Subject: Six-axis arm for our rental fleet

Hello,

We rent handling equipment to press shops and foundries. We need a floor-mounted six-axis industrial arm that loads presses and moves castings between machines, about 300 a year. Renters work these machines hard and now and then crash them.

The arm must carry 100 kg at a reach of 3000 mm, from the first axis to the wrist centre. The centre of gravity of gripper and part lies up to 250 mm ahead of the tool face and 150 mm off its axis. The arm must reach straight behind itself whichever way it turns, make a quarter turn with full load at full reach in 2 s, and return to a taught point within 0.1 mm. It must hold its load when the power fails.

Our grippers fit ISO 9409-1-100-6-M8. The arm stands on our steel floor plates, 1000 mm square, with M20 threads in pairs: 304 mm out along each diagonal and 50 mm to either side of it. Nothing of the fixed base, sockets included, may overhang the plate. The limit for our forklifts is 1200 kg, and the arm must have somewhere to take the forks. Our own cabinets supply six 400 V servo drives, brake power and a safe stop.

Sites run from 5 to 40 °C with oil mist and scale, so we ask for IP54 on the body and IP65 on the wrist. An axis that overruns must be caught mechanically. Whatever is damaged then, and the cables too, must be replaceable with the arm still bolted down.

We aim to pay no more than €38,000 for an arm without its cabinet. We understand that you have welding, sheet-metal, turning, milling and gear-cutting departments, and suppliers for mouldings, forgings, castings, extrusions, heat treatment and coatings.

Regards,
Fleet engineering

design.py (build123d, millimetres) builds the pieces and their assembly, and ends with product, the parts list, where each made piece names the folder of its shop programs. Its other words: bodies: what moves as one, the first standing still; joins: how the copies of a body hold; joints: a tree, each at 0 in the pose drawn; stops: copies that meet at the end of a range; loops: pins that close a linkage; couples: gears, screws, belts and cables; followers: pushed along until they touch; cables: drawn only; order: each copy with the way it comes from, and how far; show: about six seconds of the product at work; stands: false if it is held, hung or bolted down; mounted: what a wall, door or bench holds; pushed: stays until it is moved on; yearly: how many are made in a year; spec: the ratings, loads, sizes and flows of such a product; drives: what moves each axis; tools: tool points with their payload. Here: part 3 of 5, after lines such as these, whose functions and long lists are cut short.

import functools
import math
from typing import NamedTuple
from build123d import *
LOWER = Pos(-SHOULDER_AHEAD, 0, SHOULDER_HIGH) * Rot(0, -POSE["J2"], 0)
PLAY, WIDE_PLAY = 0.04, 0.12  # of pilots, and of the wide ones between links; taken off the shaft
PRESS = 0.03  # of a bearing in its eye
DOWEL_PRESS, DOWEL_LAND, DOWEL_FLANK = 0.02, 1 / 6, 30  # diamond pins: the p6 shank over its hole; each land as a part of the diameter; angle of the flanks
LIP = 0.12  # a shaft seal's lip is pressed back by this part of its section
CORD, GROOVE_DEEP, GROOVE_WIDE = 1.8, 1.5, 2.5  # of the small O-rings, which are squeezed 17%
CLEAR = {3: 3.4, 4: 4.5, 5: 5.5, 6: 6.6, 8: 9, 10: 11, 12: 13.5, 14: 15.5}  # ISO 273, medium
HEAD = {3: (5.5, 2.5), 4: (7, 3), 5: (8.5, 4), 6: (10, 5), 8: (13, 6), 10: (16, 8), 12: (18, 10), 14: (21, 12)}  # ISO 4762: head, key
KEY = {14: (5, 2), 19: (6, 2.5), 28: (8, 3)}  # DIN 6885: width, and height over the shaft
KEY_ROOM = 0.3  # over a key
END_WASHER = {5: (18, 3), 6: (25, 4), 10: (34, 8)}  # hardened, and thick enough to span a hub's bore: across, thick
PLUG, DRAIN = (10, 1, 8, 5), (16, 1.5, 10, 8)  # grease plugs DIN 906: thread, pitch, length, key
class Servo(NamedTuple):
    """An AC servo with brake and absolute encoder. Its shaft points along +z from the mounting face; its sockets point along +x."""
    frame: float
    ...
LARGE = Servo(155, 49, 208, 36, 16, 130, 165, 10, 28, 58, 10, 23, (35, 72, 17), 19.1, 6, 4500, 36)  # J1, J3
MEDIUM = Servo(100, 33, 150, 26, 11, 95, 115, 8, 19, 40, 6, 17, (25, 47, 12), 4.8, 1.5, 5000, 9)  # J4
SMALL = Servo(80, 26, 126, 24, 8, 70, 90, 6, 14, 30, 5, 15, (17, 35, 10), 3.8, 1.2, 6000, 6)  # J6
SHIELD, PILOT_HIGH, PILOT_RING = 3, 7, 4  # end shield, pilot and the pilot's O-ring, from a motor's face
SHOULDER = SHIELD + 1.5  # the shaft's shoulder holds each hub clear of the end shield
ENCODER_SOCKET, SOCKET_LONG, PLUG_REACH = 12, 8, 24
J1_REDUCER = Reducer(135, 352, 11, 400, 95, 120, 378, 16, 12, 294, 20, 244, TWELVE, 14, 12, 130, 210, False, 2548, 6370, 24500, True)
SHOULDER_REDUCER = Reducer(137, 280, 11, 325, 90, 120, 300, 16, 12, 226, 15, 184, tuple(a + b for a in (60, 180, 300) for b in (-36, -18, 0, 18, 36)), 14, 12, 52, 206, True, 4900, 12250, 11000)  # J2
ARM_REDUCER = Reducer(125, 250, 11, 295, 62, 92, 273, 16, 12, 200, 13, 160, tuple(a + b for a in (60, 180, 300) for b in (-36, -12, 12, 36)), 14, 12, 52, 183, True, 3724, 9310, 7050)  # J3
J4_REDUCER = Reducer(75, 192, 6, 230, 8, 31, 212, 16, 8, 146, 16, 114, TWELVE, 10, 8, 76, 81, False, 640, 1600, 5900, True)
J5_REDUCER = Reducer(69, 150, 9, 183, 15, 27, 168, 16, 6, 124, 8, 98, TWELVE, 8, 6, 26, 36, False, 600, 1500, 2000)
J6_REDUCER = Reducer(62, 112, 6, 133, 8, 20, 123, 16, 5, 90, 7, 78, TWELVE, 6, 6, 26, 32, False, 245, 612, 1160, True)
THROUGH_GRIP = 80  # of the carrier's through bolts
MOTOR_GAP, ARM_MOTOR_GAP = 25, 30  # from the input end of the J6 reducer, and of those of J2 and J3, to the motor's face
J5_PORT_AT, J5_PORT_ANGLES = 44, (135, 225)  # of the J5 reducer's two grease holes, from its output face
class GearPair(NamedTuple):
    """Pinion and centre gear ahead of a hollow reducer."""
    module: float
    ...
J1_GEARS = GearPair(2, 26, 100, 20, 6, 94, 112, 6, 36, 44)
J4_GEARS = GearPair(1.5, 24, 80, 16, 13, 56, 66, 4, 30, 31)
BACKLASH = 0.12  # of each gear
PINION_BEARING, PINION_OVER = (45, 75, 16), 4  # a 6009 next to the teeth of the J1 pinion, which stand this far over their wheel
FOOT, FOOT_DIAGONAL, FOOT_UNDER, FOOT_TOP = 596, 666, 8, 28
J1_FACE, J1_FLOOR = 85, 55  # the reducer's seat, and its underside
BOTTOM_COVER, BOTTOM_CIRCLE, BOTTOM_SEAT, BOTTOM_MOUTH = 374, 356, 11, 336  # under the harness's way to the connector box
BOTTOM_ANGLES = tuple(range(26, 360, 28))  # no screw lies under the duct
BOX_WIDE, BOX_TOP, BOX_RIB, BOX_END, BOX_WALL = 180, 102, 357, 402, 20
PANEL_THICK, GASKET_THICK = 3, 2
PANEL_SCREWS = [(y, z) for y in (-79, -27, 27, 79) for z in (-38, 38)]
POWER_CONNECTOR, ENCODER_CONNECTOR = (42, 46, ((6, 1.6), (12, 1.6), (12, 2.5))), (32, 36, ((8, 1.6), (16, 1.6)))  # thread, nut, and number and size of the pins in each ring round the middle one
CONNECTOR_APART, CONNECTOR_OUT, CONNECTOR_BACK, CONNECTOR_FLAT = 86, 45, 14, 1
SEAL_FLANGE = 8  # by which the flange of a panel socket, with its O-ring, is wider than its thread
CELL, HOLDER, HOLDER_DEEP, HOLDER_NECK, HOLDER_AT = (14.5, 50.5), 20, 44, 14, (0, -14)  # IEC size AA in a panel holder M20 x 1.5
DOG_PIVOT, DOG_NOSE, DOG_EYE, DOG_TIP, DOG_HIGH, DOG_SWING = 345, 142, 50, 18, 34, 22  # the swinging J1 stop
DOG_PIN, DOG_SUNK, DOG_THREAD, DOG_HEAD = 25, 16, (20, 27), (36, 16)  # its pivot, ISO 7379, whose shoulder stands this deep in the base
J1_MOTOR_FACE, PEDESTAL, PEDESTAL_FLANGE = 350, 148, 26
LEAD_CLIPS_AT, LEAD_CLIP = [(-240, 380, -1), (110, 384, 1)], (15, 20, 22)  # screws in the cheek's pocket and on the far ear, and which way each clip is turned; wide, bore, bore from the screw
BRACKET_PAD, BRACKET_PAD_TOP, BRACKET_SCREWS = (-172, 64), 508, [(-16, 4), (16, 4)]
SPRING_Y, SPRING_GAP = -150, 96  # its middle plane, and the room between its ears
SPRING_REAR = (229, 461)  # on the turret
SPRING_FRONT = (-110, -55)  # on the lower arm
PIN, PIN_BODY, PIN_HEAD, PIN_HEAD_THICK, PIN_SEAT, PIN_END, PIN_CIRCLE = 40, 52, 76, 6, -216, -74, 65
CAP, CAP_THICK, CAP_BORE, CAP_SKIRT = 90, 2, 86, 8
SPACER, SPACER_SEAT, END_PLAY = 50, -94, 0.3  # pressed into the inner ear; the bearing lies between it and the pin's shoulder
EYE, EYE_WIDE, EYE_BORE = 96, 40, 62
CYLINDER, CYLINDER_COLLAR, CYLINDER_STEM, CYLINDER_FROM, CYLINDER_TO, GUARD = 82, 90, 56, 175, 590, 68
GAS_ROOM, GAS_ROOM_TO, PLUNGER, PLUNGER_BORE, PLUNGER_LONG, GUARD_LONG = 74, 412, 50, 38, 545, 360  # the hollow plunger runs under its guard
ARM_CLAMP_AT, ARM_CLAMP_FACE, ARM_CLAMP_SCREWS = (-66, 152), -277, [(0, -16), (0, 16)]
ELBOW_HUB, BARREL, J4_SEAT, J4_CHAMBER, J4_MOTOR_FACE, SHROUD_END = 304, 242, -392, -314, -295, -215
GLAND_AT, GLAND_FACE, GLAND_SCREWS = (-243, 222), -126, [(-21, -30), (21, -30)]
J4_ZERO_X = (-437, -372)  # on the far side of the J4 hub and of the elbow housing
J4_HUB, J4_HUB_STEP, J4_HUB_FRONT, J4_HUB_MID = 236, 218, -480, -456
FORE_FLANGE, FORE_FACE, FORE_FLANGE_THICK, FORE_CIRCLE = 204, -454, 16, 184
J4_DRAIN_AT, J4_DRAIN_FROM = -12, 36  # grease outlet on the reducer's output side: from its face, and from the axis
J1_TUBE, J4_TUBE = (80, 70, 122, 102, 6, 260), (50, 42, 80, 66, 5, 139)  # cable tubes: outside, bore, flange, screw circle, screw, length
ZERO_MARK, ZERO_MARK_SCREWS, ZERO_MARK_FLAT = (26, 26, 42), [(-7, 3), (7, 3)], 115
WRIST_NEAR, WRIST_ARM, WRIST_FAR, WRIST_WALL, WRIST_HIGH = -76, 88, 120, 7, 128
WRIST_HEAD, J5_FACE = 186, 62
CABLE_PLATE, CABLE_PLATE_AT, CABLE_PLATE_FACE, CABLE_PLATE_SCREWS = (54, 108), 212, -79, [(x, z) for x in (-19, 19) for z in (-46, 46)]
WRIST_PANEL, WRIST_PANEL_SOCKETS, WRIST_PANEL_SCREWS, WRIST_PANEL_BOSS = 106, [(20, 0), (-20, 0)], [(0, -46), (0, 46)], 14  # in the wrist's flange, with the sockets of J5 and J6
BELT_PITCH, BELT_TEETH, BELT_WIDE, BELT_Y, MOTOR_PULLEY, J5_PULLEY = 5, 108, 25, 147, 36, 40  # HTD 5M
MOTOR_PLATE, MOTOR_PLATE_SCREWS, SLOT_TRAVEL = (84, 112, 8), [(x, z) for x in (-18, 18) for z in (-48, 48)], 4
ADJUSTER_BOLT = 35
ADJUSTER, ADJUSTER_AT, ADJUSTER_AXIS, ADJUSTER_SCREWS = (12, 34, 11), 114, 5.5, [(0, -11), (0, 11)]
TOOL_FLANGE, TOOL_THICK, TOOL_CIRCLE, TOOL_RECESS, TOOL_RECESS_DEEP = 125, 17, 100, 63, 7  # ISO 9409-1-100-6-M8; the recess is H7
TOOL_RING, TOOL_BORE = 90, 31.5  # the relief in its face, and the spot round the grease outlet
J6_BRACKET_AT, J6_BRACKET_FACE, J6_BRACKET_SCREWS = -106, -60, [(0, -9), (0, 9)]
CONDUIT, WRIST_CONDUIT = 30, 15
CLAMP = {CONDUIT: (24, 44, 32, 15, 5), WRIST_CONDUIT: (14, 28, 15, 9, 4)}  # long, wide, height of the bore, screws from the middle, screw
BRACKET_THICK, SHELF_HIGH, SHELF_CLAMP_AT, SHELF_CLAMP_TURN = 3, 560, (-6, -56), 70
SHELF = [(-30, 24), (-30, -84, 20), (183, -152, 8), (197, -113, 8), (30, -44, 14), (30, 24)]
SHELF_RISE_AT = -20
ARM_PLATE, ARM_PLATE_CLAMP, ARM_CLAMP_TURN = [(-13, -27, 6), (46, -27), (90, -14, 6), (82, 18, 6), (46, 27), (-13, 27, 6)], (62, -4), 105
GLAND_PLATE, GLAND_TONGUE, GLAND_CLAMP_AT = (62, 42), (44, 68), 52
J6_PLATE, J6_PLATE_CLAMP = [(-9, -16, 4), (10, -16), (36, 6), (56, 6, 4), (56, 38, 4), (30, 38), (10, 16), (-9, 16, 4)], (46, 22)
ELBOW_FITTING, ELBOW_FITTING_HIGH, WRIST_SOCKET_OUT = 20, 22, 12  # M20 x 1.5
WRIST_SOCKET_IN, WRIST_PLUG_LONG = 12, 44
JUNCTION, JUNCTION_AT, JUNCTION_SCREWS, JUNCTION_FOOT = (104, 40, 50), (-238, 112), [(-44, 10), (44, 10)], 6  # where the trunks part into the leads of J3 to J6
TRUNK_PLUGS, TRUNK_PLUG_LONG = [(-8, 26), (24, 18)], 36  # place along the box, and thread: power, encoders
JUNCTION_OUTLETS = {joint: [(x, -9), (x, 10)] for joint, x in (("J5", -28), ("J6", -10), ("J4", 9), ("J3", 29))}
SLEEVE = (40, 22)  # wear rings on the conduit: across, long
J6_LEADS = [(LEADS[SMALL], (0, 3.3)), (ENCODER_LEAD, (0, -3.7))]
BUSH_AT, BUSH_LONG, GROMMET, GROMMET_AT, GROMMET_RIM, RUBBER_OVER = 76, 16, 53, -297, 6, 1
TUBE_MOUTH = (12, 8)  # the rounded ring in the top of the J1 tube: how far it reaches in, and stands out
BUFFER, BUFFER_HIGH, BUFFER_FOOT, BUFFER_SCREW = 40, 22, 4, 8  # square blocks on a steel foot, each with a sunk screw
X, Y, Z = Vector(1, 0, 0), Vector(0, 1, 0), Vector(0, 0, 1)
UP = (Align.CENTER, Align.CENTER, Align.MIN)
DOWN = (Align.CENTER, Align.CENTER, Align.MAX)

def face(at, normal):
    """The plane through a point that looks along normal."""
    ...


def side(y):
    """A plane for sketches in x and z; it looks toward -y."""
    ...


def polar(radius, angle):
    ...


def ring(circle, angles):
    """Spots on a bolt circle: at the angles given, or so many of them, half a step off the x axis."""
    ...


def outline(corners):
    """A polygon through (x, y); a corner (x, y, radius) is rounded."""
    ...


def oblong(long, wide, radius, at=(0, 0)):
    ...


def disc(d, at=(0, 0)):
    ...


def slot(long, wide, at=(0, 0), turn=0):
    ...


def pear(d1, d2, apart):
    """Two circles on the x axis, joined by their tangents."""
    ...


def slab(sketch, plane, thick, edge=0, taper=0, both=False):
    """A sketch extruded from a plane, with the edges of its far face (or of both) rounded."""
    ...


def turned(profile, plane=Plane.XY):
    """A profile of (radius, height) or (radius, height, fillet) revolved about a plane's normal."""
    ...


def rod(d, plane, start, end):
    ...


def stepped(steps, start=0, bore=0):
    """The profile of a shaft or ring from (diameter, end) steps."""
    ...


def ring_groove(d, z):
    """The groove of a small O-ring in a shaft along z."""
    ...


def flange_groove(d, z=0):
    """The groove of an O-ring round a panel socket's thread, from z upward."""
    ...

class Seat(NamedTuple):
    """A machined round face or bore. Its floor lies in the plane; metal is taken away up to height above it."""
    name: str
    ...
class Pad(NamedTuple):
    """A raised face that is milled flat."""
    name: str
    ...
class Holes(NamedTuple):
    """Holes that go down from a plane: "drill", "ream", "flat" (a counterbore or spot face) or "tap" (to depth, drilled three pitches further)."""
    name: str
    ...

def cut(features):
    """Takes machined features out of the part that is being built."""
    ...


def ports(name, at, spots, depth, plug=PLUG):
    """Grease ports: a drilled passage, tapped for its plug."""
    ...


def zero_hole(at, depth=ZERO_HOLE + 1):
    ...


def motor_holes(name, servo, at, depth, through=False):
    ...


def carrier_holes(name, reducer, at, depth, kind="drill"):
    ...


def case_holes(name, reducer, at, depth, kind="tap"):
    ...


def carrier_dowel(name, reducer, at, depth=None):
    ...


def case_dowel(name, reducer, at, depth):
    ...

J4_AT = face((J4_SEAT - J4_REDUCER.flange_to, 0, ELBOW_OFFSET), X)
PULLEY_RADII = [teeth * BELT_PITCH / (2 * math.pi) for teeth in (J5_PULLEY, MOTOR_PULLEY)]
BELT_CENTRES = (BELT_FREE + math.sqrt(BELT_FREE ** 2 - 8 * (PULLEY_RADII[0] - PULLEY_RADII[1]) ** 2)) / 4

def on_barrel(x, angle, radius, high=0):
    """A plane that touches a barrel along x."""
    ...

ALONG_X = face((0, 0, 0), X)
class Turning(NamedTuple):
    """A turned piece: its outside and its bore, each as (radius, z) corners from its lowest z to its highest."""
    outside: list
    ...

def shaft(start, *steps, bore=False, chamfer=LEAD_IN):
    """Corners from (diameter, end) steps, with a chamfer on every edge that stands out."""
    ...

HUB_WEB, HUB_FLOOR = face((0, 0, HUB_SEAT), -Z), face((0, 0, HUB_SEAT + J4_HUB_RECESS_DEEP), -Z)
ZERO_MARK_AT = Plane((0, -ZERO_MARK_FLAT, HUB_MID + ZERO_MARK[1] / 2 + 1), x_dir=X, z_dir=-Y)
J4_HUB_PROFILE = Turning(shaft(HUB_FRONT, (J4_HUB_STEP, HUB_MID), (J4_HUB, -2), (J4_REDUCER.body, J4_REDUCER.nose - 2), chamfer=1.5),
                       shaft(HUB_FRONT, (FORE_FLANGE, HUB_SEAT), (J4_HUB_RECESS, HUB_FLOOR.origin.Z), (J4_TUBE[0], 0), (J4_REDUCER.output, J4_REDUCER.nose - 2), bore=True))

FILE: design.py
def j4_hub_features():
    return [
        Pad("Zero mark flat", ZERO_MARK_AT, 70, 60),
        carrier_holes("Carrier screws", J4_REDUCER, HUB_FLOOR, 1 - HUB_FLOOR.origin.Z),
        carrier_dowel("Carrier dowel", J4_REDUCER, Plane.XY),
        Holes("Forearm screws", HUB_WEB, ring(FORE_CIRCLE, 16), 8, 16, "tap"),
        Holes("Forearm dowel", HUB_WEB, [(FORE_CIRCLE / 2, 0)], 8, 9, "ream"),
        Holes("Tube screws", HUB_FLOOR, ring(J4_TUBE[3], 4), J4_TUBE[4], 11, "tap"),
        Holes("Zero mark screws", ZERO_MARK_AT, ZERO_MARK_SCREWS, 5, 9, "tap"),
        *ports("Outlet", face((0, J4_HUB / 2, J4_DRAIN_AT), Y), [(0, 0)], J4_HUB / 2 - J4_DRAIN_FROM + 4),
        Holes("Outlet riser", Plane.XY, [(0, J4_DRAIN_FROM)], 6, -J4_DRAIN_AT),
        zero_hole(face((J4_HUB / 2, 0, J4_ZERO_X[0] - J4_AT.origin.X), X))]


def make_j4_hub():
    """Carries the forearm on the J4 reducer; its skirt hides the forearm's screws."""
    with BuildPart() as hub:
        add(J4_HUB_PROFILE.shape())
        cut(j4_hub_features())
    return hub.part


TOOL_FACE = face((0, 0, -TOOL_THICK), -Z)
TOOL_SPOT = TOOL_FACE.offset(-TOOL_RECESS_DEEP - 1)
TOOL_PROFILE = Turning(shaft(-TOOL_THICK, (TOOL_FLANGE, 0), (J6_REDUCER.body - 8, J6_REDUCER.nose - 2)),
                     shaft(-TOOL_THICK, (TOOL_RING, 1 - TOOL_THICK), (TOOL_RECESS, TOOL_RECESS_DEEP - TOOL_THICK), (TOOL_BORE, TOOL_SPOT.origin.Z), (0, 0), (J6_REDUCER.output, J6_REDUCER.nose - 2), bore=True, chamfer=0.4))


def tool_flange_features():
    return [
        carrier_holes("Carrier screws", J6_REDUCER, TOOL_FACE, TOOL_THICK + 1),
        Holes("Counterbores", TOOL_FACE, ring(J6_REDUCER.out_circle, J6_REDUCER.out_angles), 11, 7.5, "flat"),
        carrier_dowel("Carrier dowel", J6_REDUCER, Plane.XY),
        Holes("Tool screws", TOOL_FACE, ring(TOOL_CIRCLE, tuple(range(0, 360, 60))), 8, 12, "tap"),
        Holes("Tool dowel", TOOL_FACE, [(0, -TOOL_CIRCLE / 2)], 8, 9, "ream"),
        Holes("Outlet", TOOL_SPOT, [(0, 0)], PLUG[0], 1 - TOOL_SPOT.origin.Z, "tap", True, PLUG[1]),
        zero_hole(face((0, TOOL_FLANGE / 2, -TOOL_THICK / 2), Y), 5)]


def make_tool_flange():
    with BuildPart() as flange:
        add(TOOL_PROFILE.shape())
        cut(tool_flange_features())
    return flange.part


PIN_SHOULDER, SPACER_LONG = PIN_SEAT - SPRING_Y + EYE_WIDE / 2 + END_PLAY, SPACER_SEAT - SPRING_Y - EYE_WIDE / 2
PIN_PROFILE = Turning(shaft(PIN_SEAT - PIN_END, (PIN - PLAY, PIN_SHOULDER), (PIN_BODY - PLAY, 0), (PIN_HEAD, PIN_HEAD_THICK)), [(0, PIN_SEAT - PIN_END), (0, PIN_HEAD_THICK)])
PIN_HOLES = [Holes("Screw holes", Plane.XY.offset(PIN_HEAD_THICK), ring(PIN_CIRCLE, 4), CLEAR[6], PIN_HEAD_THICK + 1), Holes("Puller thread", Plane.XY.offset(PIN_HEAD_THICK), [(0, 0)], 10, 15, "tap")]
SPACER_PROFILE = Turning(shaft(0, (SPACER + 2 * PRESS, SPACER_LONG), chamfer=0.5), shaft(0, (PIN + 0.2, SPACER_LONG), bore=True, chamfer=0.8))
CAP_PROFILE = Turning(shaft(-CAP_SKIRT, (CAP_BORE + 0.08, 0), (CAP, CAP_THICK), chamfer=0.6), shaft(-CAP_SKIRT, (CAP_BORE - 10, -2), (0, CAP_THICK), bore=True, chamfer=0.6))


def make_spring_pin():
    """Pivot of the gas spring"""
    with BuildPart() as pin:
        add(PIN_PROFILE.shape())
        cut(PIN_HOLES)
    return pin.part


def make_spring_spacer():
    with BuildPart() as spacer:
        add(SPACER_PROFILE.shape())
    return spacer.part


def make_pin_cap():
    """Its O-ring still holds it when the cold has shrunk the plastic."""
    with BuildPart() as cap:
        add(CAP_PROFILE.shape())
        add(ring_groove(CAP_BORE, -CAP_SKIRT / 2), mode=Mode.SUBTRACT)
    return cap.part

# ================================================================ gears
def gear_outline(module, teeth):
    """Involute teeth of 20 degrees; one of them points along x."""
    pitch, pressure = module * teeth / 2, math.radians(20)
    base, root, tip = pitch * math.cos(pressure), pitch - 1.25 * module, pitch + module

    def half(radius):
        roll = math.acos(min(base / radius, 1))
        return math.degrees((math.pi * module / 2 - BACKLASH) / (2 * pitch) + math.tan(pressure) - pressure - math.tan(roll) + roll)

    foot, step, edges = max(root, base), 360 / teeth, []
    for angle in (k * step for k in range(teeth)):
        for way in (-1, 1):
            edges.append(Edge.make_three_point_arc(*[polar(r, angle + way * half(r)) for r in (foot, (foot + tip) / 2, tip)]))
            if foot > root:
                edges.append(Edge.make_line(*[polar(r, angle + way * half(foot)) for r in (root, foot)]))
        edges.append(Edge.make_three_point_arc(*[polar(tip, angle + way * half(tip)) for way in (-1, 0, 1)]))
        edges.append(Edge.make_three_point_arc(*[polar(root, angle + a) for a in (half(foot), step / 2, step - half(foot))]))
    return Face(Wire(edges))


def keyway(shaft_d):
    """Seat of a DIN 6885 key, toward +x."""
    wide, high = KEY[shaft_d]
    with BuildSketch() as sketch:
        Rectangle(shaft_d / 2 + high + KEY_ROOM, wide, align=(Align.MIN, Align.CENTER))
    return sketch.sketch


class Pinion(NamedTuple):
    """In its motor's frame: it stands on the shaft's shoulder, and the end washer bears on seat."""
    gears: GearPair
    servo: Servo
    teeth_from: float
    end: float
    seat: float
    bearing: tuple = ()

    @property
    def hub(self):
        """Diameter and end of each step behind the teeth."""
        journal = [(self.bearing[0] + PRESS / 2, self.teeth_from)] if self.bearing else []
        return [(self.gears.hub, self.teeth_from - (self.bearing[2] + 1 if self.bearing else 0)), *journal]

    @property
    def profile(self):
        bore = [(self.servo.shaft, self.seat)] + [(END_WASHER[self.servo.end_screw][0] + 2, self.end)] * (self.end > self.seat)
        tip = self.gears.module * (self.gears.pinion + 2)
        return Turning(stepped([*self.hub, (tip, self.end)], SHOULDER)[1:-1], shaft(SHOULDER, *bore, bore=True, chamfer=0.4))


J1_TEETH_FROM = J1_MOTOR_FACE - J1_FACE - J1_REDUCER.length - J1_GEARS.gap - J1_GEARS.width - PINION_OVER
J4_TEETH_FROM = J4_MOTOR_FACE - J4_AT.origin.X - J4_REDUCER.length - J4_GEARS.gap - J4_GEARS.width
J1_PINION = Pinion(J1_GEARS, LARGE, J1_TEETH_FROM, J1_TEETH_FROM + J1_GEARS.width + PINION_OVER, LARGE.reach + 2, PINION_BEARING)
J4_PINION = Pinion(J4_GEARS, MEDIUM, J4_TEETH_FROM, MEDIUM.reach + 1, MEDIUM.reach + 1)


def make_pinion(size):
    with BuildPart() as pinion:
        extrude(gear_outline(size.gears.module, size.gears.pinion).moved(Pos(0, 0, size.teeth_from)), amount=size.end - size.teeth_from, dir=Z)
        add(turned(stepped(size.hub, SHOULDER)))
        add(turned([(0, SHOULDER), *size.profile.bore, (0, size.end)]), mode=Mode.SUBTRACT)
        add(slab(keyway(size.servo.shaft), Plane.XY, size.end), mode=Mode.SUBTRACT)
    return pinion.part


def make_j1_pinion():
    return make_pinion(J1_PINION)


def make_j4_pinion():
    return make_pinion(J4_PINION)


def centre_gear_profile(gears):
    return Turning(stepped([(gears.module * (gears.wheel + 2), gears.width)])[1:-1], shaft(0, (gears.pilot, 2 * gears.screw), (gears.circle + HEAD[gears.screw][0] + 3, gears.width), bore=True, chamfer=0.4))


def centre_gear_holes(gears):
    return [Holes("Screw holes", Plane.XY.offset(2 * gears.screw), ring(gears.circle, 8), CLEAR[gears.screw], 2 * gears.screw + 1)]


def make_centre_gear(gears):
    with BuildPart() as gear:
        extrude(gear_outline(gears.module, gears.wheel), amount=gears.width, dir=Z)
        add(turned([(0, 0), *centre_gear_profile(gears).bore, (0, gears.width)]), mode=Mode.SUBTRACT)
        cut(centre_gear_holes(gears))
    return gear.part


def make_j1_centre_gear():
    return make_centre_gear(J1_GEARS)


def make_j4_centre_gear():
    return make_centre_gear(J4_GEARS)


# ================================================================ milled pieces
DOG_THICK = DOG_HIGH - 0.2
DOG_HOLE = Holes("Pivot", Plane.XY.offset(DOG_THICK), [(0, 0)], DOG_PIN, DOG_THICK + 1, "ream")


def stop_dog_outline():
    return Rot(0, 0, 180) * pear(DOG_EYE, DOG_TIP, DOG_NOSE - DOG_TIP / 2)


def make_stop_dog():
    """The J1 stop: the turret's lug swings it aside, so that J1 reaches 180 degrees both ways. Then it lands on an anvil, and in a crash it bends there"""
    with BuildPart() as dog:
        extrude(stop_dog_outline(), amount=DOG_THICK)
        cut([DOG_HOLE])
    return dog.part


ADJUSTER_HOLES = [Holes("Screw holes", Plane.XY.offset(ADJUSTER[2]), ADJUSTER_SCREWS, CLEAR[4], ADJUSTER[2] + 1),
                  Holes("Bolt hole", face((-ADJUSTER[0] / 2, 0, ADJUSTER_AXIS), -X), [(0, 0)], 5, ADJUSTER[0] + 1, "tap", True)]


def make_belt_adjuster():
    """Its bolt pushes the J5 motor plate back to tension the belt"""
    with BuildPart() as block:
        Box(*ADJUSTER, align=UP)
        cut(ADJUSTER_HOLES)
    return block.part


# ================================================================ sheet pieces
def pierced(shape, *holes):
    """A flat outline less (diameter, spots) holes."""
    with BuildSketch() as sketch:
        add(shape)
        for d, spots in holes:
            with Locations(*spots):
                Circle(d / 2, mode=Mode.SUBTRACT)
    return sketch.sketch


def make_flat(sketch, thick):
    with BuildPart() as piece:
        extrude(sketch, amount=thick)
    return piece.part


def folded(corners, plane, wide):
    """A bent strip from the corners of its middle line, BRACKET_THICK thick, with inside radii of one thickness."""
    with BuildSketch() as section:
        with BuildLine():
            FilletPolyline(*corners, radius=1.5 * BRACKET_THICK)
        trace(line_width=BRACKET_THICK)
    return slab(section.sketch, plane.offset(-wide / 2), wide)


def clamp_spots(conduit, at, turn):
    """The two screws of a conduit clamp whose bore runs at that angle."""
    return [(at[0] + u, at[1] + v) for u, v in (polar(way * CLAMP[conduit][3], turn + 90) for way in (-1, 1))]


PANEL_SIZE = (BOX_WIDE - 4, BOX_TOP - FOOT_UNDER - 4)
CONNECTOR_SPOTS = [(way * CONNECTOR_APART / 2, 0) for way in (-1, 1)]
SHELF_CLAMP = (SHELF_CLAMP_AT[0] - BRACKET_PAD[0], SHELF_CLAMP_AT[1] - BRACKET_PAD[1])
SHELF_TOP = SHELF_HIGH - BRACKET_PAD_TOP
GLAND_UNDER = CLAMP[CONDUIT][2]


def flatted(d):
    """A circle with the flat that keeps a connector from turning."""
    return disc(d) - oblong(2 * d, d, 1, (0, d - CONNECTOR_FLAT))


def panel_outline():
    holes = [Pos(at) * flatted(size[0] + 0.5) for size, at in zip((POWER_CONNECTOR, ENCODER_CONNECTOR), CONNECTOR_SPOTS)]
    return pierced(oblong(*PANEL_SIZE, 5) - holes, (CLEAR[5], PANEL_SCREWS), (HOLDER + 0.5, [HOLDER_AT]))


def bottom_cover_outline():
    return pierced(disc(BOTTOM_COVER), (CLEAR[5], ring(BOTTOM_CIRCLE, BOTTOM_ANGLES)))


def bottom_gasket_outline():
    return pierced(bottom_cover_outline(), (BOTTOM_MOUTH, [(0, 0)]))


def gasket_outline():
    return pierced(oblong(*PANEL_SIZE, 5) - oblong(BOX_WIDE - 2 * BOX_WALL + 2, BOX_TOP - FOOT_UNDER - 28, 3), (CLEAR[5], PANEL_SCREWS))


def arm_plate_outline():
    return pierced(outline(ARM_PLATE), (CLEAR[6], ARM_CLAMP_SCREWS), (CLEAR[5], clamp_spots(CONDUIT, ARM_PLATE_CLAMP, ARM_CLAMP_TURN)))


def cable_plate_outline():
    return pierced(oblong(*CABLE_PLATE, 4), (CLEAR[4], CABLE_PLATE_SCREWS), (ELBOW_FITTING + 0.5, [(0, 0)]))


def cable_gasket_outline():
    return pierced(oblong(*CABLE_PLATE, 4) - oblong(CABLE_PLATE[0] - 18, CABLE_PLATE[1] - 32, 8), (CLEAR[4], CABLE_PLATE_SCREWS))


def wrist_panel_outline():
    return pierced(disc(WRIST_PANEL), (CLEAR[4], WRIST_PANEL_SCREWS), (ELBOW_FITTING + 0.5, WRIST_PANEL_SOCKETS))


def j6_plate_outline():
    return pierced(outline(J6_PLATE), (CLEAR[4], J6_BRACKET_SCREWS + clamp_spots(WRIST_CONDUIT, J6_PLATE_CLAMP, 0)))


def motor_plate_outline(bore):
    with BuildSketch() as sketch:
        add(pierced(oblong(*MOTOR_PLATE[:2], 6), (bore, [(0, 0)])))
        with Locations(*MOTOR_PLATE_SCREWS):
            SlotCenterToCenter(2 * SLOT_TRAVEL, 6, mode=Mode.SUBTRACT)
    return sketch.sketch


MOTOR_PLATE_HOLES = motor_holes("Motor screws", SMALL, face((0, 0, 0), -Z), MOTOR_PLATE[2] + 1, True)
MOTOR_PLATE_PILOT = Seat("Motor pilot", face((0, 0, MOTOR_PLATE[2] + 1), -Z), SMALL.pilot, MOTOR_PLATE[2] + 1, fit=True)


def make_connector_panel():
    return make_flat(panel_outline(), PANEL_THICK)


def make_panel_gasket():
    return make_flat(gasket_outline(), GASKET_THICK)


def make_bottom_cover():
    return make_flat(bottom_cover_outline(), PANEL_THICK)


def make_bottom_gasket():
    return make_flat(bottom_gasket_outline(), GASKET_THICK)


def make_arm_clamp_plate():
    return make_flat(arm_plate_outline(), BRACKET_THICK)


def make_wrist_cable_plate():
    return make_flat(cable_plate_outline(), BRACKET_THICK)


def make_cable_plate_gasket():
    return make_flat(cable_gasket_outline(), GASKET_THICK)


def make_wrist_panel():
    return make_flat(wrist_panel_outline(), BRACKET_THICK)


def make_j6_clamp_plate():
    return make_flat(j6_plate_outline(), BRACKET_THICK)


def make_motor_plate():
    """Carries the J5 motor, and slides in its slots to tension the belt"""
    with BuildPart() as plate:
        extrude(motor_plate_outline(SMALL.pilot - 3), amount=MOTOR_PLATE[2])
        cut([MOTOR_PLATE_PILOT, MOTOR_PLATE_HOLES])
    return plate.part


def shelf_plan():
    return pierced(outline(SHELF), (CLEAR[8], BRACKET_SCREWS), (CLEAR[5], clamp_spots(CONDUIT, SHELF_CLAMP, SHELF_CLAMP_TURN)))


def make_harness_bracket():
    middle = BRACKET_THICK / 2
    with BuildPart() as bracket:
        add(folded([(40, middle), (SHELF_RISE_AT, middle), (SHELF_RISE_AT, SHELF_TOP - middle), (-200, SHELF_TOP - middle)], ALONG_X, 400))
        extrude(shelf_plan(), amount=SHELF_TOP, mode=Mode.INTERSECT)
    return bracket.part


def gland_plan(end):
    half, narrow = GLAND_PLATE[0] / 2, GLAND_TONGUE[0] / 2
    edge = outline([(-half, -GLAND_PLATE[1], 5), (half, -GLAND_PLATE[1], 5), (half, 10), (narrow, 24), (narrow, end), (-narrow, end), (-narrow, 24), (-half, 10)])
    return pierced(edge, (CLEAR[6], GLAND_SCREWS), (CONDUIT + 4, [(0, 0)]))


def make_gland_bracket():
    """Closes the elbow's cable hole; its tongue carries the conduit clamp."""
    middle, tongue = BRACKET_THICK / 2, face((0, GLAND_UNDER + BRACKET_THICK, GLAND_CLAMP_AT), Y)
    with BuildPart() as bracket:
        add(folded([(-GLAND_PLATE[1], middle), (GLAND_UNDER + middle, middle), (GLAND_UNDER + middle, GLAND_TONGUE[1])], ALONG_X, GLAND_PLATE[0]))
        extrude(gland_plan(GLAND_TONGUE[1]), amount=GLAND_TONGUE[1], mode=Mode.INTERSECT)
        cut([Holes("Clamp screws", tongue, clamp_spots(CONDUIT, (0, 0), 90), CLEAR[5], BRACKET_THICK)])
    return bracket.part


def pointer(high):
    half = ZERO_MARK[0] / 2
    return outline([(-half, 0), (half, 0), (half, high - 24), (2, high), (-2, high), (-half, high - 24)])


def make_zero_mark():
    """Shows the J4 zero at a glance, against the notch under the elbow housing; the gauge holes set it."""
    wide, long, high = ZERO_MARK
    middle = BRACKET_THICK / 2
    with BuildPart() as mark:
        add(folded([(long / 2, middle), (middle - long / 2, middle), (middle - long / 2, high)], ALONG_X, wide))
        add(slab(pointer(high), side(long), 2 * long), mode=Mode.INTERSECT)
        cut([Holes("Screw holes", Plane.XY.offset(BRACKET_THICK), ZERO_MARK_SCREWS, CLEAR[5], BRACKET_THICK)])
    return mark.part


# ================================================================ bought parts
def revolved(profile):
    with BuildPart() as piece:
        add(turned(profile))
    return piece.part


def make_ring(bore, outside, start, end):
    return revolved(stepped([(outside, end)], start, bore))


def hexagon(flats, start, end):
    with BuildSketch() as sketch:
        RegularPolygon(flats / 2, 6, major_radius=False)
    return slab(sketch.sketch, Plane.XY.offset(start), end - start)


@functools.cache
def make_cap_screw(size, length):
    """ISO 4762"""
    head, key = HEAD[size]
    with BuildPart() as screw:
        add(turned([(0, -length), (size / 2 - 0.6, -length), (size / 2, 0.6 - length), (size / 2, 0), (head / 2, 0), (head / 2, 0.9 * size), (0.44 * head, size), (0, size)]))
        add(hexagon(key, 0.45 * size, size), mode=Mode.SUBTRACT)
    return screw.part


@functools.cache
def make_dowel(size):
    """A diamond pin, two diameters long. The round shank is pressed in; the head bears on two lands at +y and -y, and is free along x, toward the pilot that it clocks"""
    head, slope = size - PLAY, math.tan(math.radians(DOWEL_FLANK))
    waist = head / 2 * slope + DOWEL_LAND * size / 2
    diamond = outline([(waist, 0), (0, waist / slope), (-waist, 0), (0, -waist / slope)])
    with BuildPart() as pin:
        add(turned([(0, 0), *shaft(0, (size + DOWEL_PRESS, size), (head, 2 * size)), (0, 2 * size)]))
        add(slab(disc(2 * size) - diamond, Plane.XY.offset(size), size), mode=Mode.SUBTRACT)
    return pin.part


@functools.cache
def make_screw_plug(size):
    d, _, long, key = size
    with BuildPart() as plug:
        Cylinder(d / 2, long, align=DOWN)
        add(hexagon(key, -5, 0), mode=Mode.SUBTRACT)
    return plug.part


def make_end_washer(size):
    return make_ring(CLEAR[size], END_WASHER[size][0], 0, END_WASHER[size][1])


def make_nut(size, flats, high):
    with BuildPart() as nut:
        add(hexagon(flats, 0, high))
        Hole(size / 2)
    return nut.part


def make_adjuster_bolt():
    """ISO 4017 M5"""
    with BuildPart() as bolt:
        add([hexagon(8, 0, 3.5), rod(5, Plane.XY, -ADJUSTER_BOLT, 0)])
    return bolt.part


def make_shoulder_screw():
    """ISO 7379, 25 x 50, M20"""
    head, top = DOG_HEAD[0] - WIDE_PLAY, DOG_HIGH + DOG_HEAD[1]
    with BuildPart() as screw:
        add(turned(stepped([(DOG_THREAD[0], -DOG_SUNK), (DOG_PIN - PLAY, DOG_HIGH), (head, top)], -DOG_SUNK - DOG_THREAD[1])))
        add(hexagon(12, top - 10, top), mode=Mode.SUBTRACT)
    return screw.part


@functools.cache
def make_block_buffer():
    with BuildPart() as block:
        add(slab(oblong(BUFFER, BUFFER, 3), Plane.XY, BUFFER_HIGH, edge=2))
        add(turned(stepped([(CLEAR[BUFFER_SCREW], BUFFER_FOOT), (HEAD[BUFFER_SCREW][0] + 2, BUFFER_HIGH)])), mode=Mode.SUBTRACT)
    return block.part


def make_buffer(size):
    across, high, stud, long = size
    return revolved([(0, -long), (stud / 2, -long), (stud / 2, 0), (across / 2, 0), (across / 2, high, 1.5), (0, high)])


def small_ring(d):
    """Bore and cord of the O-ring in the groove of a shaft."""
    return round(d - 2 * GROOVE_DEEP), CORD


def make_o_ring(bore, cord):
    with BuildPart() as seal:
        Torus((bore + cord) / 2, cord / 2)
    return seal.part


def make_shaft_seal(bore, outside, wide, pressed=0):
    """DIN 3760 A: the air side lies on z = 0, and the lip stands as far inside the bore as the shaft presses it back."""
    r, high = bore / 2, (outside - bore) / 2
    case = [(0.93, 0), (1, 0.1), (1, 0.9), (0.93, 1), (0.72, 1), (0.72, 0.28)]
    lip = [(0.3, 0.28), (0.36, 0.88), (0.23, 0.95), (-pressed * high / wide, 0.72), (0.22, 0)]
    return revolved([(r + a * high, b * wide) for a, b in case] + [(r + a * wide, b * wide) for a, b in lip])


def make_ball_bearing(bore, outside, start, wide):
    """A sealed bearing, with the grooves of its seals."""
    r0, r1, end = bore / 2, outside / 2, start + wide
    a, b = r0 + 0.3 * (r1 - r0), r0 + 0.7 * (r1 - r0)
    return revolved([(r0, start), (a, start), (a, start + 0.5), (b, start + 0.5), (b, start), (r1, start), (r1, end), (b, end), (b, end - 0.5), (a, end - 0.5), (a, end), (r0, end)])


def make_pinion_ring(outer):
    """6009-2RS; the outer ring holds the seals and the balls, which run in the inner ring's groove."""
    (bore, outside, wide), land = PINION_BEARING, PINION_BEARING[0] / 2 + 4.5
    if outer:
        half = [(land - 1.45, wide / 2 - 1), (land + 0.05, wide / 2 - 3), (land + 0.05, 0.5), (outside / 2 - 4, 0.5), (outside / 2 - 4, 0), (outside / 2 - 1, 0), (outside / 2 - 0.005, 1)]
    else:
        half = [(land - 1.5, wide / 2 - 1.02), (land, wide / 2 - 3.02), (land, 0), (bore / 2, 0)]
    return revolved([*half, *[(r, wide - z) for r, z in half[::-1]]])


# ---------------------------------------------------------------- servo motors
class Inside(NamedTuple):
    """Where the parts of a servo lie along its axis."""
    stator: float
    rotor: float
    stack: tuple
    brake: tuple
    bearings: tuple
    board: float


def servo_inside(servo):
    wide = servo.bearing[2]
    return Inside(round(0.82 * servo.frame), round(servo.frame / 2), (-round(0.66 * servo.body), -wide - 10), (-round(0.86 * servo.body), -round(0.7 * servo.body)),
                  (-wide - 4, 3 - servo.body), -servo.body - servo.cap / 2)


def servo_cap(servo):
    return max(round(0.6 * servo.frame), 56)


def servo_sockets(servo):
    """The mouths of the power and the encoder socket, with their threads."""
    return [(face((servo.frame / 2 + SOCKET_LONG, servo.frame / 7, servo.socket - servo.body), X), servo.socket),
            (face((servo.frame / 2 + SOCKET_LONG, -servo.frame / 7, -servo.body - servo.cap / 2), X), ENCODER_SOCKET)]


@functools.cache
def make_motor_housing(servo):
    inside, (journal, race, wide), cap = servo_inside(servo), servo.bearing, servo_cap(servo)
    (front, rear), pilot = inside.bearings, [((servo.pilot - PLAY) / 2, z) for z in (0, PILOT_HIGH - 0.5)]
    with BuildSketch() as section:
        add([oblong(servo.frame, 2 * servo.notch, 3), oblong(2 * servo.notch, servo.frame, 3)])
    room = [(cap - 8, -servo.body), (journal + 1, rear), (race, rear + wide), (journal + 10, inside.brake[0]), (inside.stator - 8, inside.brake[1]), (inside.rotor + 10, inside.stack[0]),
            (inside.stator, inside.stack[1]), (journal + 10, front), (race, front + wide), (journal + 1, -2), (journal + 12, SHIELD)]
    with BuildPart() as housing:
        add([slab(oblong(servo.frame, servo.frame, servo.frame / 10), Plane.XY, -servo.flange), turned([(0, 0), *pilot, (servo.pilot / 2 - 0.5, PILOT_HIGH), (servo.pilot / 2 - 6, PILOT_HIGH), (servo.pilot / 2 - 6, SHIELD), (0, SHIELD)]),
             slab(section.sketch, Plane.XY, inside.brake[1] + 1), slab(section.sketch, Plane.XY.offset(inside.brake[1]), -servo.body - inside.brake[1]), rod(inside.stator + 6, Plane.XY, -servo.body + 1, -1),
             slab(disc(cap), Plane.XY.offset(-servo.body), -servo.cap, edge=4)])
        add([rod(d, at, -SOCKET_LONG - 1, 0) for at, d in servo_sockets(servo)] + [slab(oblong(ENCODER_SOCKET + 6, ENCODER_SOCKET + 6, 3), servo_sockets(servo)[1][0].offset(-SOCKET_LONG), -servo.frame / 2)])
        add([turned(stepped(room, 4 - servo.body - servo.cap)), ring_groove(servo.pilot, PILOT_RING)], mode=Mode.SUBTRACT)
        cut([Holes("Screw holes", Plane.XY, ring(servo.circle, 4), CLEAR[servo.screw], servo.flange)])
    return housing.part


@functools.cache
def make_motor_stator(servo):
    inside = servo_inside(servo)
    (start, end), bore, head = inside.stack, inside.rotor / 2 + 0.5, servo.frame / 12
    return revolved([(bore + 2, start), (inside.stator / 2 - 3, start), (inside.stator / 2 - 3, start + head), (inside.stator / 2, start + head), (inside.stator / 2, end - head), (inside.stator / 2 - 3, end - head),
                     (inside.stator / 2 - 3, end), (bore + 2, end), (bore + 2, end - head), (bore, end - head), (bore, start + head), (bore + 2, start + head)])


def key_on(shaft_d, start, end):
    wide, high = KEY[shaft_d]
    return slab(slot(end - start, wide - 0.02, (0, (start + end) / 2), 90), ALONG_X, shaft_d / 2 + high)


@functools.cache
def make_motor_rotor(servo):
    """Shaft with its magnets, brake disc, code disc and key."""
    inside, (journal, _, wide), head = servo_inside(servo), servo.bearing, servo.frame / 12
    (front, rear), disc_at = inside.bearings, inside.brake[1] - 8
    steps = [(journal + 14, inside.board + 5), (journal - PLAY, rear + wide + 0.05), (journal + 6, disc_at), (inside.stator - 24, disc_at + 3), (journal + 6, inside.stack[0] + head), (inside.rotor, inside.stack[1] - head),
             (journal + 6, front - 0.05), (journal - PLAY, SHOULDER), (servo.shaft - 0.02, servo.reach)]
    with BuildPart() as rotor:
        add([turned(stepped(steps, inside.board + 3)), key_on(servo.shaft, SHOULDER + 4, servo.reach - 3)])
        cut([Holes("End screw", Plane.XY.offset(servo.reach), [(0, 0)], servo.end_screw, 3 * servo.end_screw, "tap", True)])
    return rotor.part


@functools.cache
def make_motor_brake(servo):
    inside = servo_inside(servo)
    (start, end), bore, outside = inside.brake, servo.bearing[0] / 2 + 4, inside.stator / 2 - 4
    return revolved([(bore, start), (outside, start), (outside, end), (bore, end), (bore, end - 4.8), (outside - 7, end - 4.8), (outside - 7, end - 8.2), (bore, end - 8.2)])


@functools.cache
def make_encoder_board(servo):
    at = servo_inside(servo).board
    with BuildPart() as board:
        add(rod(servo_cap(servo) - 8, Plane.XY, at - 1.6, at))
        with Locations((0, 0, at), (0, 18, at), (-17, -6, at)):
            Box(8, 8, 1.5, align=UP)
    return board.part


@functools.cache
def make_motor_bearing(servo):
    return make_ball_bearing(*servo.bearing[:2], 0, servo.bearing[2])


@functools.cache
def make_motor_seal(servo):
    return make_shaft_seal(servo.bearing[0], servo.bearing[0] + 12, SHIELD + 1, LIP)


@functools.cache
def make_angled_plug(thread):
    """A keyed motor plug with its coupling nut; z = 0 at the socket's mouth, and the cable leaves along +y."""
    high = PLUG_REACH - SOCKET_LONG
    with BuildPart() as plug:
        add([slab(disc(thread + 5), Plane.XY.offset(1 - SOCKET_LONG), high + SOCKET_LONG - 1 + thread / 2, edge=thread / 3), rod(thread + 1, face((0, 0, high - 2), Y), 0, 1.6 * thread)])
        add(rod(thread, Plane.XY, -SOCKET_LONG, 0), mode=Mode.SUBTRACT)
    return plug.part


# ---------------------------------------------------------------- reducers
def o_ring(reducer):
    """Bore and cord of the O-ring on the case's pilot."""
    return (reducer.body - 5, 3) if reducer.body > 150 else small_ring(reducer.body)


def o_rings_at(reducer):
    """J5 has one on each side of its grease holes."""
    return (J5_PORT_AT - 10, J5_PORT_AT + 10) if reducer is J5_REDUCER else (reducer.flange_to + 8,)


def face_ring(reducer):
    """Bore and cord of the O-ring in the output face, which is squeezed 20%."""
    return reducer.face_ring, o_ring(reducer)[1]


def seal_width(reducer):
    return min(reducer.bearing - 1, 14)


def main_bearings(reducer):
    return reducer.nose + seal_width(reducer) + 2, reducer.length - reducer.bearing - 2


@functools.cache
def make_reducer_case(reducer):
    (bore, cord), race, (first, last) = o_ring(reducer), reducer.output + 2 * reducer.bearing, main_bearings(reducer)
    room = [(race, first - 2), (race - 4, first), (race, last + reducer.bearing), (race - 4, reducer.length)]
    with BuildPart() as case:
        add([turned([(0, reducer.nose), *shaft(reducer.nose, (reducer.body - WIDE_PLAY, reducer.length), chamfer=0.5), (0, reducer.length)]),
             turned([(0, reducer.flange_from), *shaft(reducer.flange_from, (reducer.flange, reducer.flange_to), chamfer=0.5), (0, reducer.flange_to)])])
        add([turned(stepped(room, reducer.nose)), *[turned(stepped([(reducer.body + 1, z + 0.7 * cord)], z - 0.7 * cord, bore)) for z in o_rings_at(reducer)]], mode=Mode.SUBTRACT)
        if reducer is J5_REDUCER:
            add([rod(5, face((0, 0, J5_PORT_AT), polar(1, angle)), reducer.output / 2, reducer.body) for angle in J5_PORT_ANGLES], mode=Mode.SUBTRACT)
            cut([case_dowel("Dowel", reducer, Plane.XY.offset(reducer.flange_to), reducer.flange_to - reducer.flange_from)])
        cut([case_thread(reducer) if reducer.through else case_holes("Case screws", reducer, Plane.XY.offset(reducer.flange_to), reducer.flange_to - reducer.flange_from, "drill")])
    return case.part


def case_thread(reducer):
    return case_holes("Case screws", reducer, Plane.XY.offset(reducer.flange_to), reducer.flange_to - reducer.flange_from)._replace(through=True)


def carrier_thread(reducer):
    return carrier_holes("Carrier screws", reducer, face((0, 0, 0), -Z), 2 * reducer.out_screw + 3, "tap")._replace(through=True)


def input_collar(reducer):
    return reducer.length - 30, reducer.length - 20


@functools.cache
def make_reducer_carrier(reducer):
    """The two bolted plates, with the cranks and cycloid discs between them."""
    (first, last), (start, end) = main_bearings(reducer), input_collar(reducer)
    nose, (seal, cord) = [(reducer.output - WIDE_PLAY, reducer.nose - 1)] * (reducer in (J1_REDUCER, SHOULDER_REDUCER, ARM_REDUCER)), face_ring(reducer)
    outside = shaft(0, *nose, (reducer.output - PLAY, first + reducer.bearing + 0.05), (reducer.output + 2 * reducer.bearing - 1, last - 0.05), (reducer.output - PLAY, reducer.length), chamfer=0.5)
    held = reducer in (J1_REDUCER, J4_REDUCER, J5_REDUCER)  # these carry their input in bearings of their own
    bore = [(reducer.bore, start - 0.05), (reducer.bore + 8, end + 0.05), (reducer.bore, reducer.length)] if held else [(reducer.bore, reducer.length)]
    back = Plane.XY.offset(reducer.length)
    with BuildPart() as carrier:
        add(turned([*outside, *stepped(bore)[-2:0:-1]]))
        add(turned(stepped([(seal + 2.4 * cord, 0.8 * cord)], 0, seal - 0.4 * cord)), mode=Mode.SUBTRACT)
        cut([carrier_dowel("Dowel", reducer, face((0, 0, 0), -Z)),
             *([carrier_holes("Screws", reducer, back, reducer.length), Holes("Counterbores", back, ring(reducer.out_circle, reducer.out_angles), HEAD[reducer.out_screw][0] + 3, reducer.length - THROUGH_GRIP, "flat")]
               if reducer.through else [carrier_thread(reducer)])])
    return carrier.part


@functools.cache
def make_main_bearing(reducer):
    return make_ball_bearing(reducer.output, reducer.output + 2 * reducer.bearing, 0, reducer.bearing)


@functools.cache
def make_output_seal(reducer):
    return make_shaft_seal(reducer.output, reducer.output + 2 * reducer.bearing, seal_width(reducer), LIP)


def sleeve_thread(reducer, gears):
    return Holes("Gear screws", Plane.XY.offset(reducer.length + gears.gap), ring(gears.circle, 8), gears.screw, 2.5 * gears.screw, "tap", True)


def make_input_sleeve(reducer, gears, tube):
    (start, end), seat = input_collar(reducer), reducer.length + gears.gap
    with BuildPart() as sleeve:
        add(turned(stepped([(reducer.bore - 0.1, start), (reducer.bore + 7.9, end), (reducer.bore - 0.1, seat), (gears.pilot - PLAY, seat + 5)], start - 15, tube[0] + 2)))
        cut([sleeve_thread(reducer, gears)])
    return sleeve.part


def input_gear_seat(servo):
    return servo.reach + 1.2 * servo.end_screw


@functools.cache
def make_input_gear(reducer, servo):
    """In its motor's frame; the end screw goes in through the stem, which carries the teeth."""
    seat, end = input_gear_seat(servo), MOTOR_GAP + reducer.length // 2
    with BuildPart() as gear:
        add(turned([(0, SHOULDER), *shaft(SHOULDER, (reducer.bore - 2, end), chamfer=0.5), (0, end)]))
        add([turned(stepped([(servo.shaft, servo.reach + 1), (CLEAR[servo.end_screw], seat), (HEAD[servo.end_screw][0] + 2, end)])), slab(keyway(servo.shaft), Plane.XY, servo.reach + 1)], mode=Mode.SUBTRACT)
    return gear.part


# ---------------------------------------------------------------- belt drive of J5
PULLEY_FACE, PULLEY_RIM, BELT_LAND, BELT_BACK, BELT_TOOTH = BELT_WIDE + 2, 1.5, 0.57, 1.17, ((0.7, 1.9), (1.2, 1.2), (1.5, 0))
PULLEY_END = BELT_Y + PULLEY_FACE / 2 + PULLEY_RIM
PULLEY_SEAT = WRIST_FAR + SMALL.reach + 1
J5_SHOULDER = J5_REDUCER.length + 1
BELT_SLOPE = math.asin((PULLEY_RADII[0] - PULLEY_RADII[1]) / BELT_CENTRES)
BELT_RUN = BELT_CENTRES * math.cos(BELT_SLOPE)
BELT_WRAP = PULLEY_RADII[1] * (math.pi - 2 * BELT_SLOPE)
# Where a groove of each pulley points, so that the belt's teeth lie in them.
PULLEY_TURNS = [math.degrees(BELT_SLOPE - math.pi / 2 + (2 * BELT_RUN + BELT_WRAP) % BELT_PITCH / PULLEY_RADII[0]), math.degrees(math.pi / 2 - BELT_SLOPE + BELT_RUN % BELT_PITCH / PULLEY_RADII[1])]


def make_input_shaft():
    (start, end), tip = input_collar(J5_REDUCER), PULLEY_SEAT - J5_FACE - 1
    with BuildPart() as piece:
        add([turned(stepped([(J5_REDUCER.bore - 0.1, start), (J5_REDUCER.bore + 7.9, end), (J5_REDUCER.bore - 0.1, J5_SHOULDER), (SMALL.shaft - 0.02, tip)], start - 15)), key_on(SMALL.shaft, J5_SHOULDER + 1, tip - 1)])
        cut([Holes("End screw", Plane.XY.offset(tip), [(0, 0)], SMALL.end_screw, 3 * SMALL.end_screw, "tap", True)])
    return piece.part


def make_pulley(teeth, start, seat, end):
    """HTD 5M, flanged, with a keyway and a recess for the end washer."""
    radius, first = teeth * BELT_PITCH / (2 * math.pi) - BELT_LAND, end - PULLEY_RIM - PULLEY_FACE
    with BuildSketch() as toothed:
        Circle(radius)
        with PolarLocations(radius - 0.55, teeth):
            Circle(1.68, mode=Mode.SUBTRACT)
    with BuildPart() as pulley:
        add([slab(toothed.sketch, Plane.XY.offset(first), PULLEY_FACE), rod(2 * radius + 5, Plane.XY, first - PULLEY_RIM, first), rod(2 * radius + 5, Plane.XY, end - PULLEY_RIM, end), rod(27, Plane.XY, start, first)])
        add([turned(stepped([(SMALL.shaft, seat), (END_WASHER[SMALL.end_screw][0] + 2, end)], start)), slab(keyway(SMALL.shaft), Plane.XY, end)], mode=Mode.SUBTRACT)
    return pulley.part


def on_belt(along, out):
    """The point so far along the belt from the top of the J5 pulley, and so far outside its pitch line."""
    (r0, r1), tilt = PULLEY_RADII, math.degrees(BELT_SLOPE)
    along %= BELT_PITCH * BELT_TEETH
    if along < BELT_RUN:
        return Vector(polar(r0 + out, 90 - tilt)) + Vector(polar(along, -tilt))
    if (along := along - BELT_RUN) < BELT_WRAP:
        return X * BELT_CENTRES + Vector(polar(r1 + out, 90 - tilt - math.degrees(along / r1)))
    if (along := along - BELT_WRAP) < BELT_RUN:
        return X * BELT_CENTRES + Vector(polar(r1 + out, tilt - 90)) - Vector(polar(along, tilt))
    return Vector(polar(r0 + out, tilt - 90 - math.degrees((along - BELT_RUN) / r0)))


def make_belt():
    tooth = [(-u, depth) for u, depth in BELT_TOOTH[::-1]] + list(BELT_TOOTH)
    inside = Wire.make_polygon([on_belt(k * BELT_PITCH + u, -BELT_LAND - depth) for k in range(BELT_TEETH) for u, depth in tooth])
    back = pear(*[2 * (r + BELT_BACK) for r in PULLEY_RADII], BELT_CENTRES).face().outer_wire()
    with BuildPart() as belt:
        extrude(Face(back, [inside]), amount=BELT_WIDE, dir=Z)
    return belt.part


# ---------------------------------------------------------------- gas spring: x runs from the rear pin to the front pin
REAR_PIVOT = Vector(SPRING_REAR[0], SPRING_Y, SPRING_REAR[1])
FRONT_PIVOT = (LOWER * Pos(SPRING_FRONT[0], SPRING_Y, SPRING_FRONT[1])).position
SPRING_LONG, SPRING_WAY = (FRONT_PIVOT - REAR_PIVOT).length, (FRONT_PIVOT - REAR_PIVOT).normalized()
SPRING_TRAVEL = (-164, 6)
PLUNGER_COLLAR = (58, 11)

def spring_eye(at, way):
    with BuildPart() as eye:
        add(slab(Pos(at, 0) * Rot(0, 0, 90 - 90 * way) * pear(EYE, CYLINDER_STEM - 3, EYE / 2), side(EYE_WIDE / 2), EYE_WIDE, edge=2, both=True))
    return eye.part


def make_spring_cylinder():
    """The gas fills its rear, its stem and the plunger; its front holds the seal, the guide and a pocket for the guard. It is pinned empty, and filled through the valve beside its gauge."""
    steps = [(CYLINDER_STEM, CYLINDER_FROM), (CYLINDER_COLLAR, CYLINDER_FROM + 36), (CYLINDER, CYLINDER_TO - 40), (CYLINDER_COLLAR - 4, CYLINDER_TO)]
    valve, gauge = (on_barrel(CYLINDER_FROM + 18, angle, CYLINDER_COLLAR / 2 - 4) for angle in (-40, 0))
    with BuildPart() as cylinder:
        add([turned([(0, EYE / 2 + 6), *shaft(EYE / 2 + 6, *steps, chamfer=2), (0, CYLINDER_TO)], ALONG_X), spring_eye(0, 1)])
        add([hexagon(14, 0, 16).moved(valve.location), turned(stepped([(12, 7), (28, 19)]), gauge)])
        add([turned(stepped([(PLUNGER_BORE, CYLINDER_FROM + 12), (GAS_ROOM, GAS_ROOM_TO), (PLUNGER + 0.1, CYLINDER_TO)], EYE - 12), ALONG_X),
             turned(stepped([(GUARD + 2, CYLINDER_TO)], SPRING_LONG - GUARD_LONG + SPRING_TRAVEL[0], GUARD - 5), ALONG_X), rod(EYE_BORE - PRESS, side(0), -EYE, EYE)], mode=Mode.SUBTRACT)
    return cylinder.part


def make_spring_plunger():
    inner_end, neck = SPRING_LONG - PLUNGER_LONG, SPRING_LONG - EYE / 2 - 6
    with BuildPart() as plunger:
        add([turned([(0, inner_end), *shaft(inner_end, (PLUNGER_COLLAR[0], inner_end + PLUNGER_COLLAR[1]), (PLUNGER, neck - 12), (GUARD, neck)), (0, neck)], ALONG_X), spring_eye(SPRING_LONG, -1),
             turned(stepped([(GUARD, neck - 6)], SPRING_LONG - GUARD_LONG, GUARD - 3), ALONG_X)])
        add([rod(PLUNGER_BORE, ALONG_X, inner_end, neck - 30), rod(EYE_BORE - PRESS, face((SPRING_LONG, 0, 0), Y), -EYE, EYE)], mode=Mode.SUBTRACT)
    return plunger.part


def make_needle_ring(outer):
    """NA 6908, 40 x 62 x 40; the outer ring holds the needles."""
    return make_ring(48.05, EYE_BORE, END_PLAY - EYE_WIDE / 2, EYE_WIDE / 2 - END_PLAY) if outer else make_ring(PIN, 48, -EYE_WIDE / 2, EYE_WIDE / 2)


# ---------------------------------------------------------------- harness fittings
@functools.cache
def make_conduit_clamp(conduit):
    """A two-part plastic holder with threaded inserts in its foot; the conduit runs along x."""
    long, wide, high, apart, screw = CLAMP[conduit]
    with BuildPart() as clamp:
        add(slab(outline([(-wide / 2, 0), (wide / 2, 0), (wide / 2, high + conduit / 2 + 5, conduit / 2), (-wide / 2, high + conduit / 2 + 5, conduit / 2)]), ALONG_X.offset(-long / 2), long))
        add(rod(conduit + 0.4, face((0, 0, high), X), -long, long), mode=Mode.SUBTRACT)
        cut([clamp_thread(conduit)])
    return clamp.part


def clamp_thread(conduit):
    return Holes("Inserts", face((0, 0, 0), -Z), clamp_spots(conduit, (0, 0), 0), CLAMP[conduit][4], 9, "tap", True)


def make_wrist_socket():
    """Potted on the leads inside the wrist, and sealed by its flange behind its plate"""
    with BuildPart() as socket:
        add(turned(stepped([(ELBOW_FITTING - 2, -3), (ELBOW_FITTING + SEAL_FLANGE, 0), (ELBOW_FITTING, BRACKET_THICK + WRIST_SOCKET_OUT)], -WRIST_SOCKET_IN)))
        add(flange_groove(ELBOW_FITTING, -GROOVE_DEEP), mode=Mode.SUBTRACT)
    return socket.part


def make_wrist_plug():
    """Ends the two leads of J5 or J6 at the wrist's flange; it is slim enough for the J4 tube"""
    r = ELBOW_FITTING / 2
    return revolved([(0, WRIST_SOCKET_OUT), (r, WRIST_SOCKET_OUT), (r, 5.5), (r + 2.5, 5.5), (r + 2.5, 20), (r + 1, 20), (r - 1, WRIST_PLUG_LONG), (0, WRIST_PLUG_LONG)])


def make_elbow_fitting():
    """The sealed plug of the J6 leads, moulded onto the wrist conduit, which leaves along -x."""
    mouth = face((0, 0, ELBOW_FITTING_HIGH), -X)
    with BuildPart() as fitting:
        add([turned([(0, 5.5), (12.5, 5.5), (12.5, 11), (11.5, 11), (11.5, ELBOW_FITTING_HIGH + 12, 10), (0, ELBOW_FITTING_HIGH + 12)]), rod(20, mouth, 0, 26)])
        add([rod(ELBOW_FITTING, Plane.XY, 0, WRIST_SOCKET_OUT), rod(WRIST_CONDUIT + 0.4, mouth, 14, 26)], mode=Mode.SUBTRACT)
    return fitting.part


def make_panel_connector(size):
    """A socket for one of the cabinet's cables, with a key in its mouth. It is put through the panel from behind, with its leads on."""
    (d, _, rings), floor = size, CONNECTOR_OUT - 16
    with BuildPart() as connector:
        add([turned(stepped([(d - 4, -4), (d + SEAL_FLANGE, 0)], -CONNECTOR_BACK)), slab(flatted(d), Plane.XY, CONNECTOR_OUT)])
        add([slab(disc(d - 8) - oblong(3, 6, 0.5, (0, d / 2 - 3)), Plane.XY.offset(floor), 16), flange_groove(d, -GROOVE_DEEP)], mode=Mode.SUBTRACT)
        add([rod(pin, face((*spot, 0), Z), floor - 1, CONNECTOR_OUT - 4) for n, (pins, pin) in enumerate([(1, 1.6), *rings]) for spot in ring(8.5 * n, pins)])
    return connector.part


def trunk_socket(number):
    """The mouth of the power (0) or the encoder (1) socket on the junction box."""
    return face((TRUNK_PLUGS[number][0], -JUNCTION[1] / 2 - SOCKET_LONG, JUNCTION[2] / 2 + 3), -Y)


def make_junction_box():
    """Potted, with the leads of J3 to J6 moulded in"""
    top = Plane.XY.offset(JUNCTION[2])
    with BuildPart() as box:
        add(slab(oblong(*JUNCTION[:2], 5), Plane.XY, JUNCTION[2], edge=2))
        add([*[rod(d, trunk_socket(n), -SOCKET_LONG - 1, 0) for n, (_, d) in enumerate(TRUNK_PLUGS)], *[slab(disc(14, at), top, 3) for spots in JUNCTION_OUTLETS.values() for at in spots]])
        cut([Holes("Screw holes", top, JUNCTION_SCREWS, CLEAR[5], JUNCTION[2]), Holes("Wells", top, JUNCTION_SCREWS, 10, JUNCTION[2] - JUNCTION_FOOT)])
    return box.part


def make_trunk_plug(thread):
    """Straight and keyed, and slim enough for the base's duct and the elbow's cable hole"""
    r, end = thread / 2, TRUNK_PLUG_LONG - SOCKET_LONG
    return revolved([(0, 0), (r, 0), (r, 1 - SOCKET_LONG), (r + 2, 1 - SOCKET_LONG), (r + 2, 8), (r + 0.5, 8), (r - 2, end), (0, end)])


def make_tube_mouth():
    """Keeps the leads off the steel rim of the J1 tube"""
    (inside, out), r = TUBE_MOUTH, (J1_TUBE[1] + RUBBER_OVER) / 2
    return revolved([(r - 3, -inside), (r, -inside), (r, 0), (r + 7, 0), (r + 7, out, 2), (r - 3, out, 7)])


def make_conduit_end():
    """Moulded round the J6 leads where they leave the wrist conduit; its neck lies in the clamp."""
    with BuildPart() as end:
        add(turned(stepped([(WRIST_CONDUIT + 2 * RUBBER_OVER, 0), (WRIST_CONDUIT + 5, 6)], -CLAMP[WRIST_CONDUIT][0] / 2)))
        add([rod(d, face((*at, 0), Z), -10, 10) for d, at in J6_LEADS], mode=Mode.SUBTRACT)
    return end.part


def make_conduit_sleeve():
    (across, long), bore = SLEEVE, CONDUIT / 2 + 0.2
    return revolved([(bore, -long / 2), (across / 2, -long / 2, 4), (across / 2, long / 2, 4), (bore, long / 2)])


def make_battery_holder():
    """A tube with the minus contact on its floor"""
    with BuildPart() as holder:
        add(turned(stepped([(HOLDER, 0), (HOLDER + SEAL_FLANGE, 3), (HOLDER, HOLDER_NECK)], -HOLDER_DEEP - 4)))
        add([rod(CELL[0] + 0.5, Plane.XY, -HOLDER_DEEP, HOLDER_NECK), flange_groove(HOLDER)], mode=Mode.SUBTRACT)
    return holder.part


def make_battery_cap():
    """Carries the plus contact, and is turned with a coin"""
    top = HOLDER_NECK + 5
    with BuildPart() as cap:
        add(turned([(0, CELL[1] - HOLDER_DEEP), (4, CELL[1] - HOLDER_DEEP), (4, HOLDER_NECK), (HOLDER / 2, HOLDER_NECK), (HOLDER / 2, 4), (HOLDER / 2 + 2.5, 4), (HOLDER / 2 + 2.5, top, 1.5), (0, top)]))
        add(slab(slot(16, 2), Plane.XY.offset(top), -2.5), mode=Mode.SUBTRACT)
    return cap.part


def make_cell():
    return revolved(stepped([(CELL[0], CELL[1] - 1.2), (5.5, CELL[1])]))


def make_lead_grommet(steps, leads):
    """Slit rubber that is laid round the leads, and grips and seals them when it is pushed into its bore"""
    with BuildPart() as grommet:
        add(turned(stepped(steps, -BUSH_LONG)))
        add([rod(d, face((*at, 0), Z), -BUSH_LONG, 0) for d, at in leads], mode=Mode.SUBTRACT)
    return grommet.part


def make_lead_clip():
    """DIN 3016-1, rubber lined; the leads run along x"""
    wide, bore, out = LEAD_CLIP
    with BuildPart() as clip:
        add([rod(bore + 5, face((0, out, bore / 2 + 2.5), X), -wide / 2, wide / 2), slab(oblong(wide, out + 8, 3, (0, out / 2 - 4)), Plane.XY, 2)])
        add([rod(bore, face((0, out, bore / 2 + 2.5), X), -wide, wide), rod(CLEAR[6], Plane.XY, 0, 2)], mode=Mode.SUBTRACT)
    return clip.part


# ================================================================ where everything stands
FLOOR = Location()
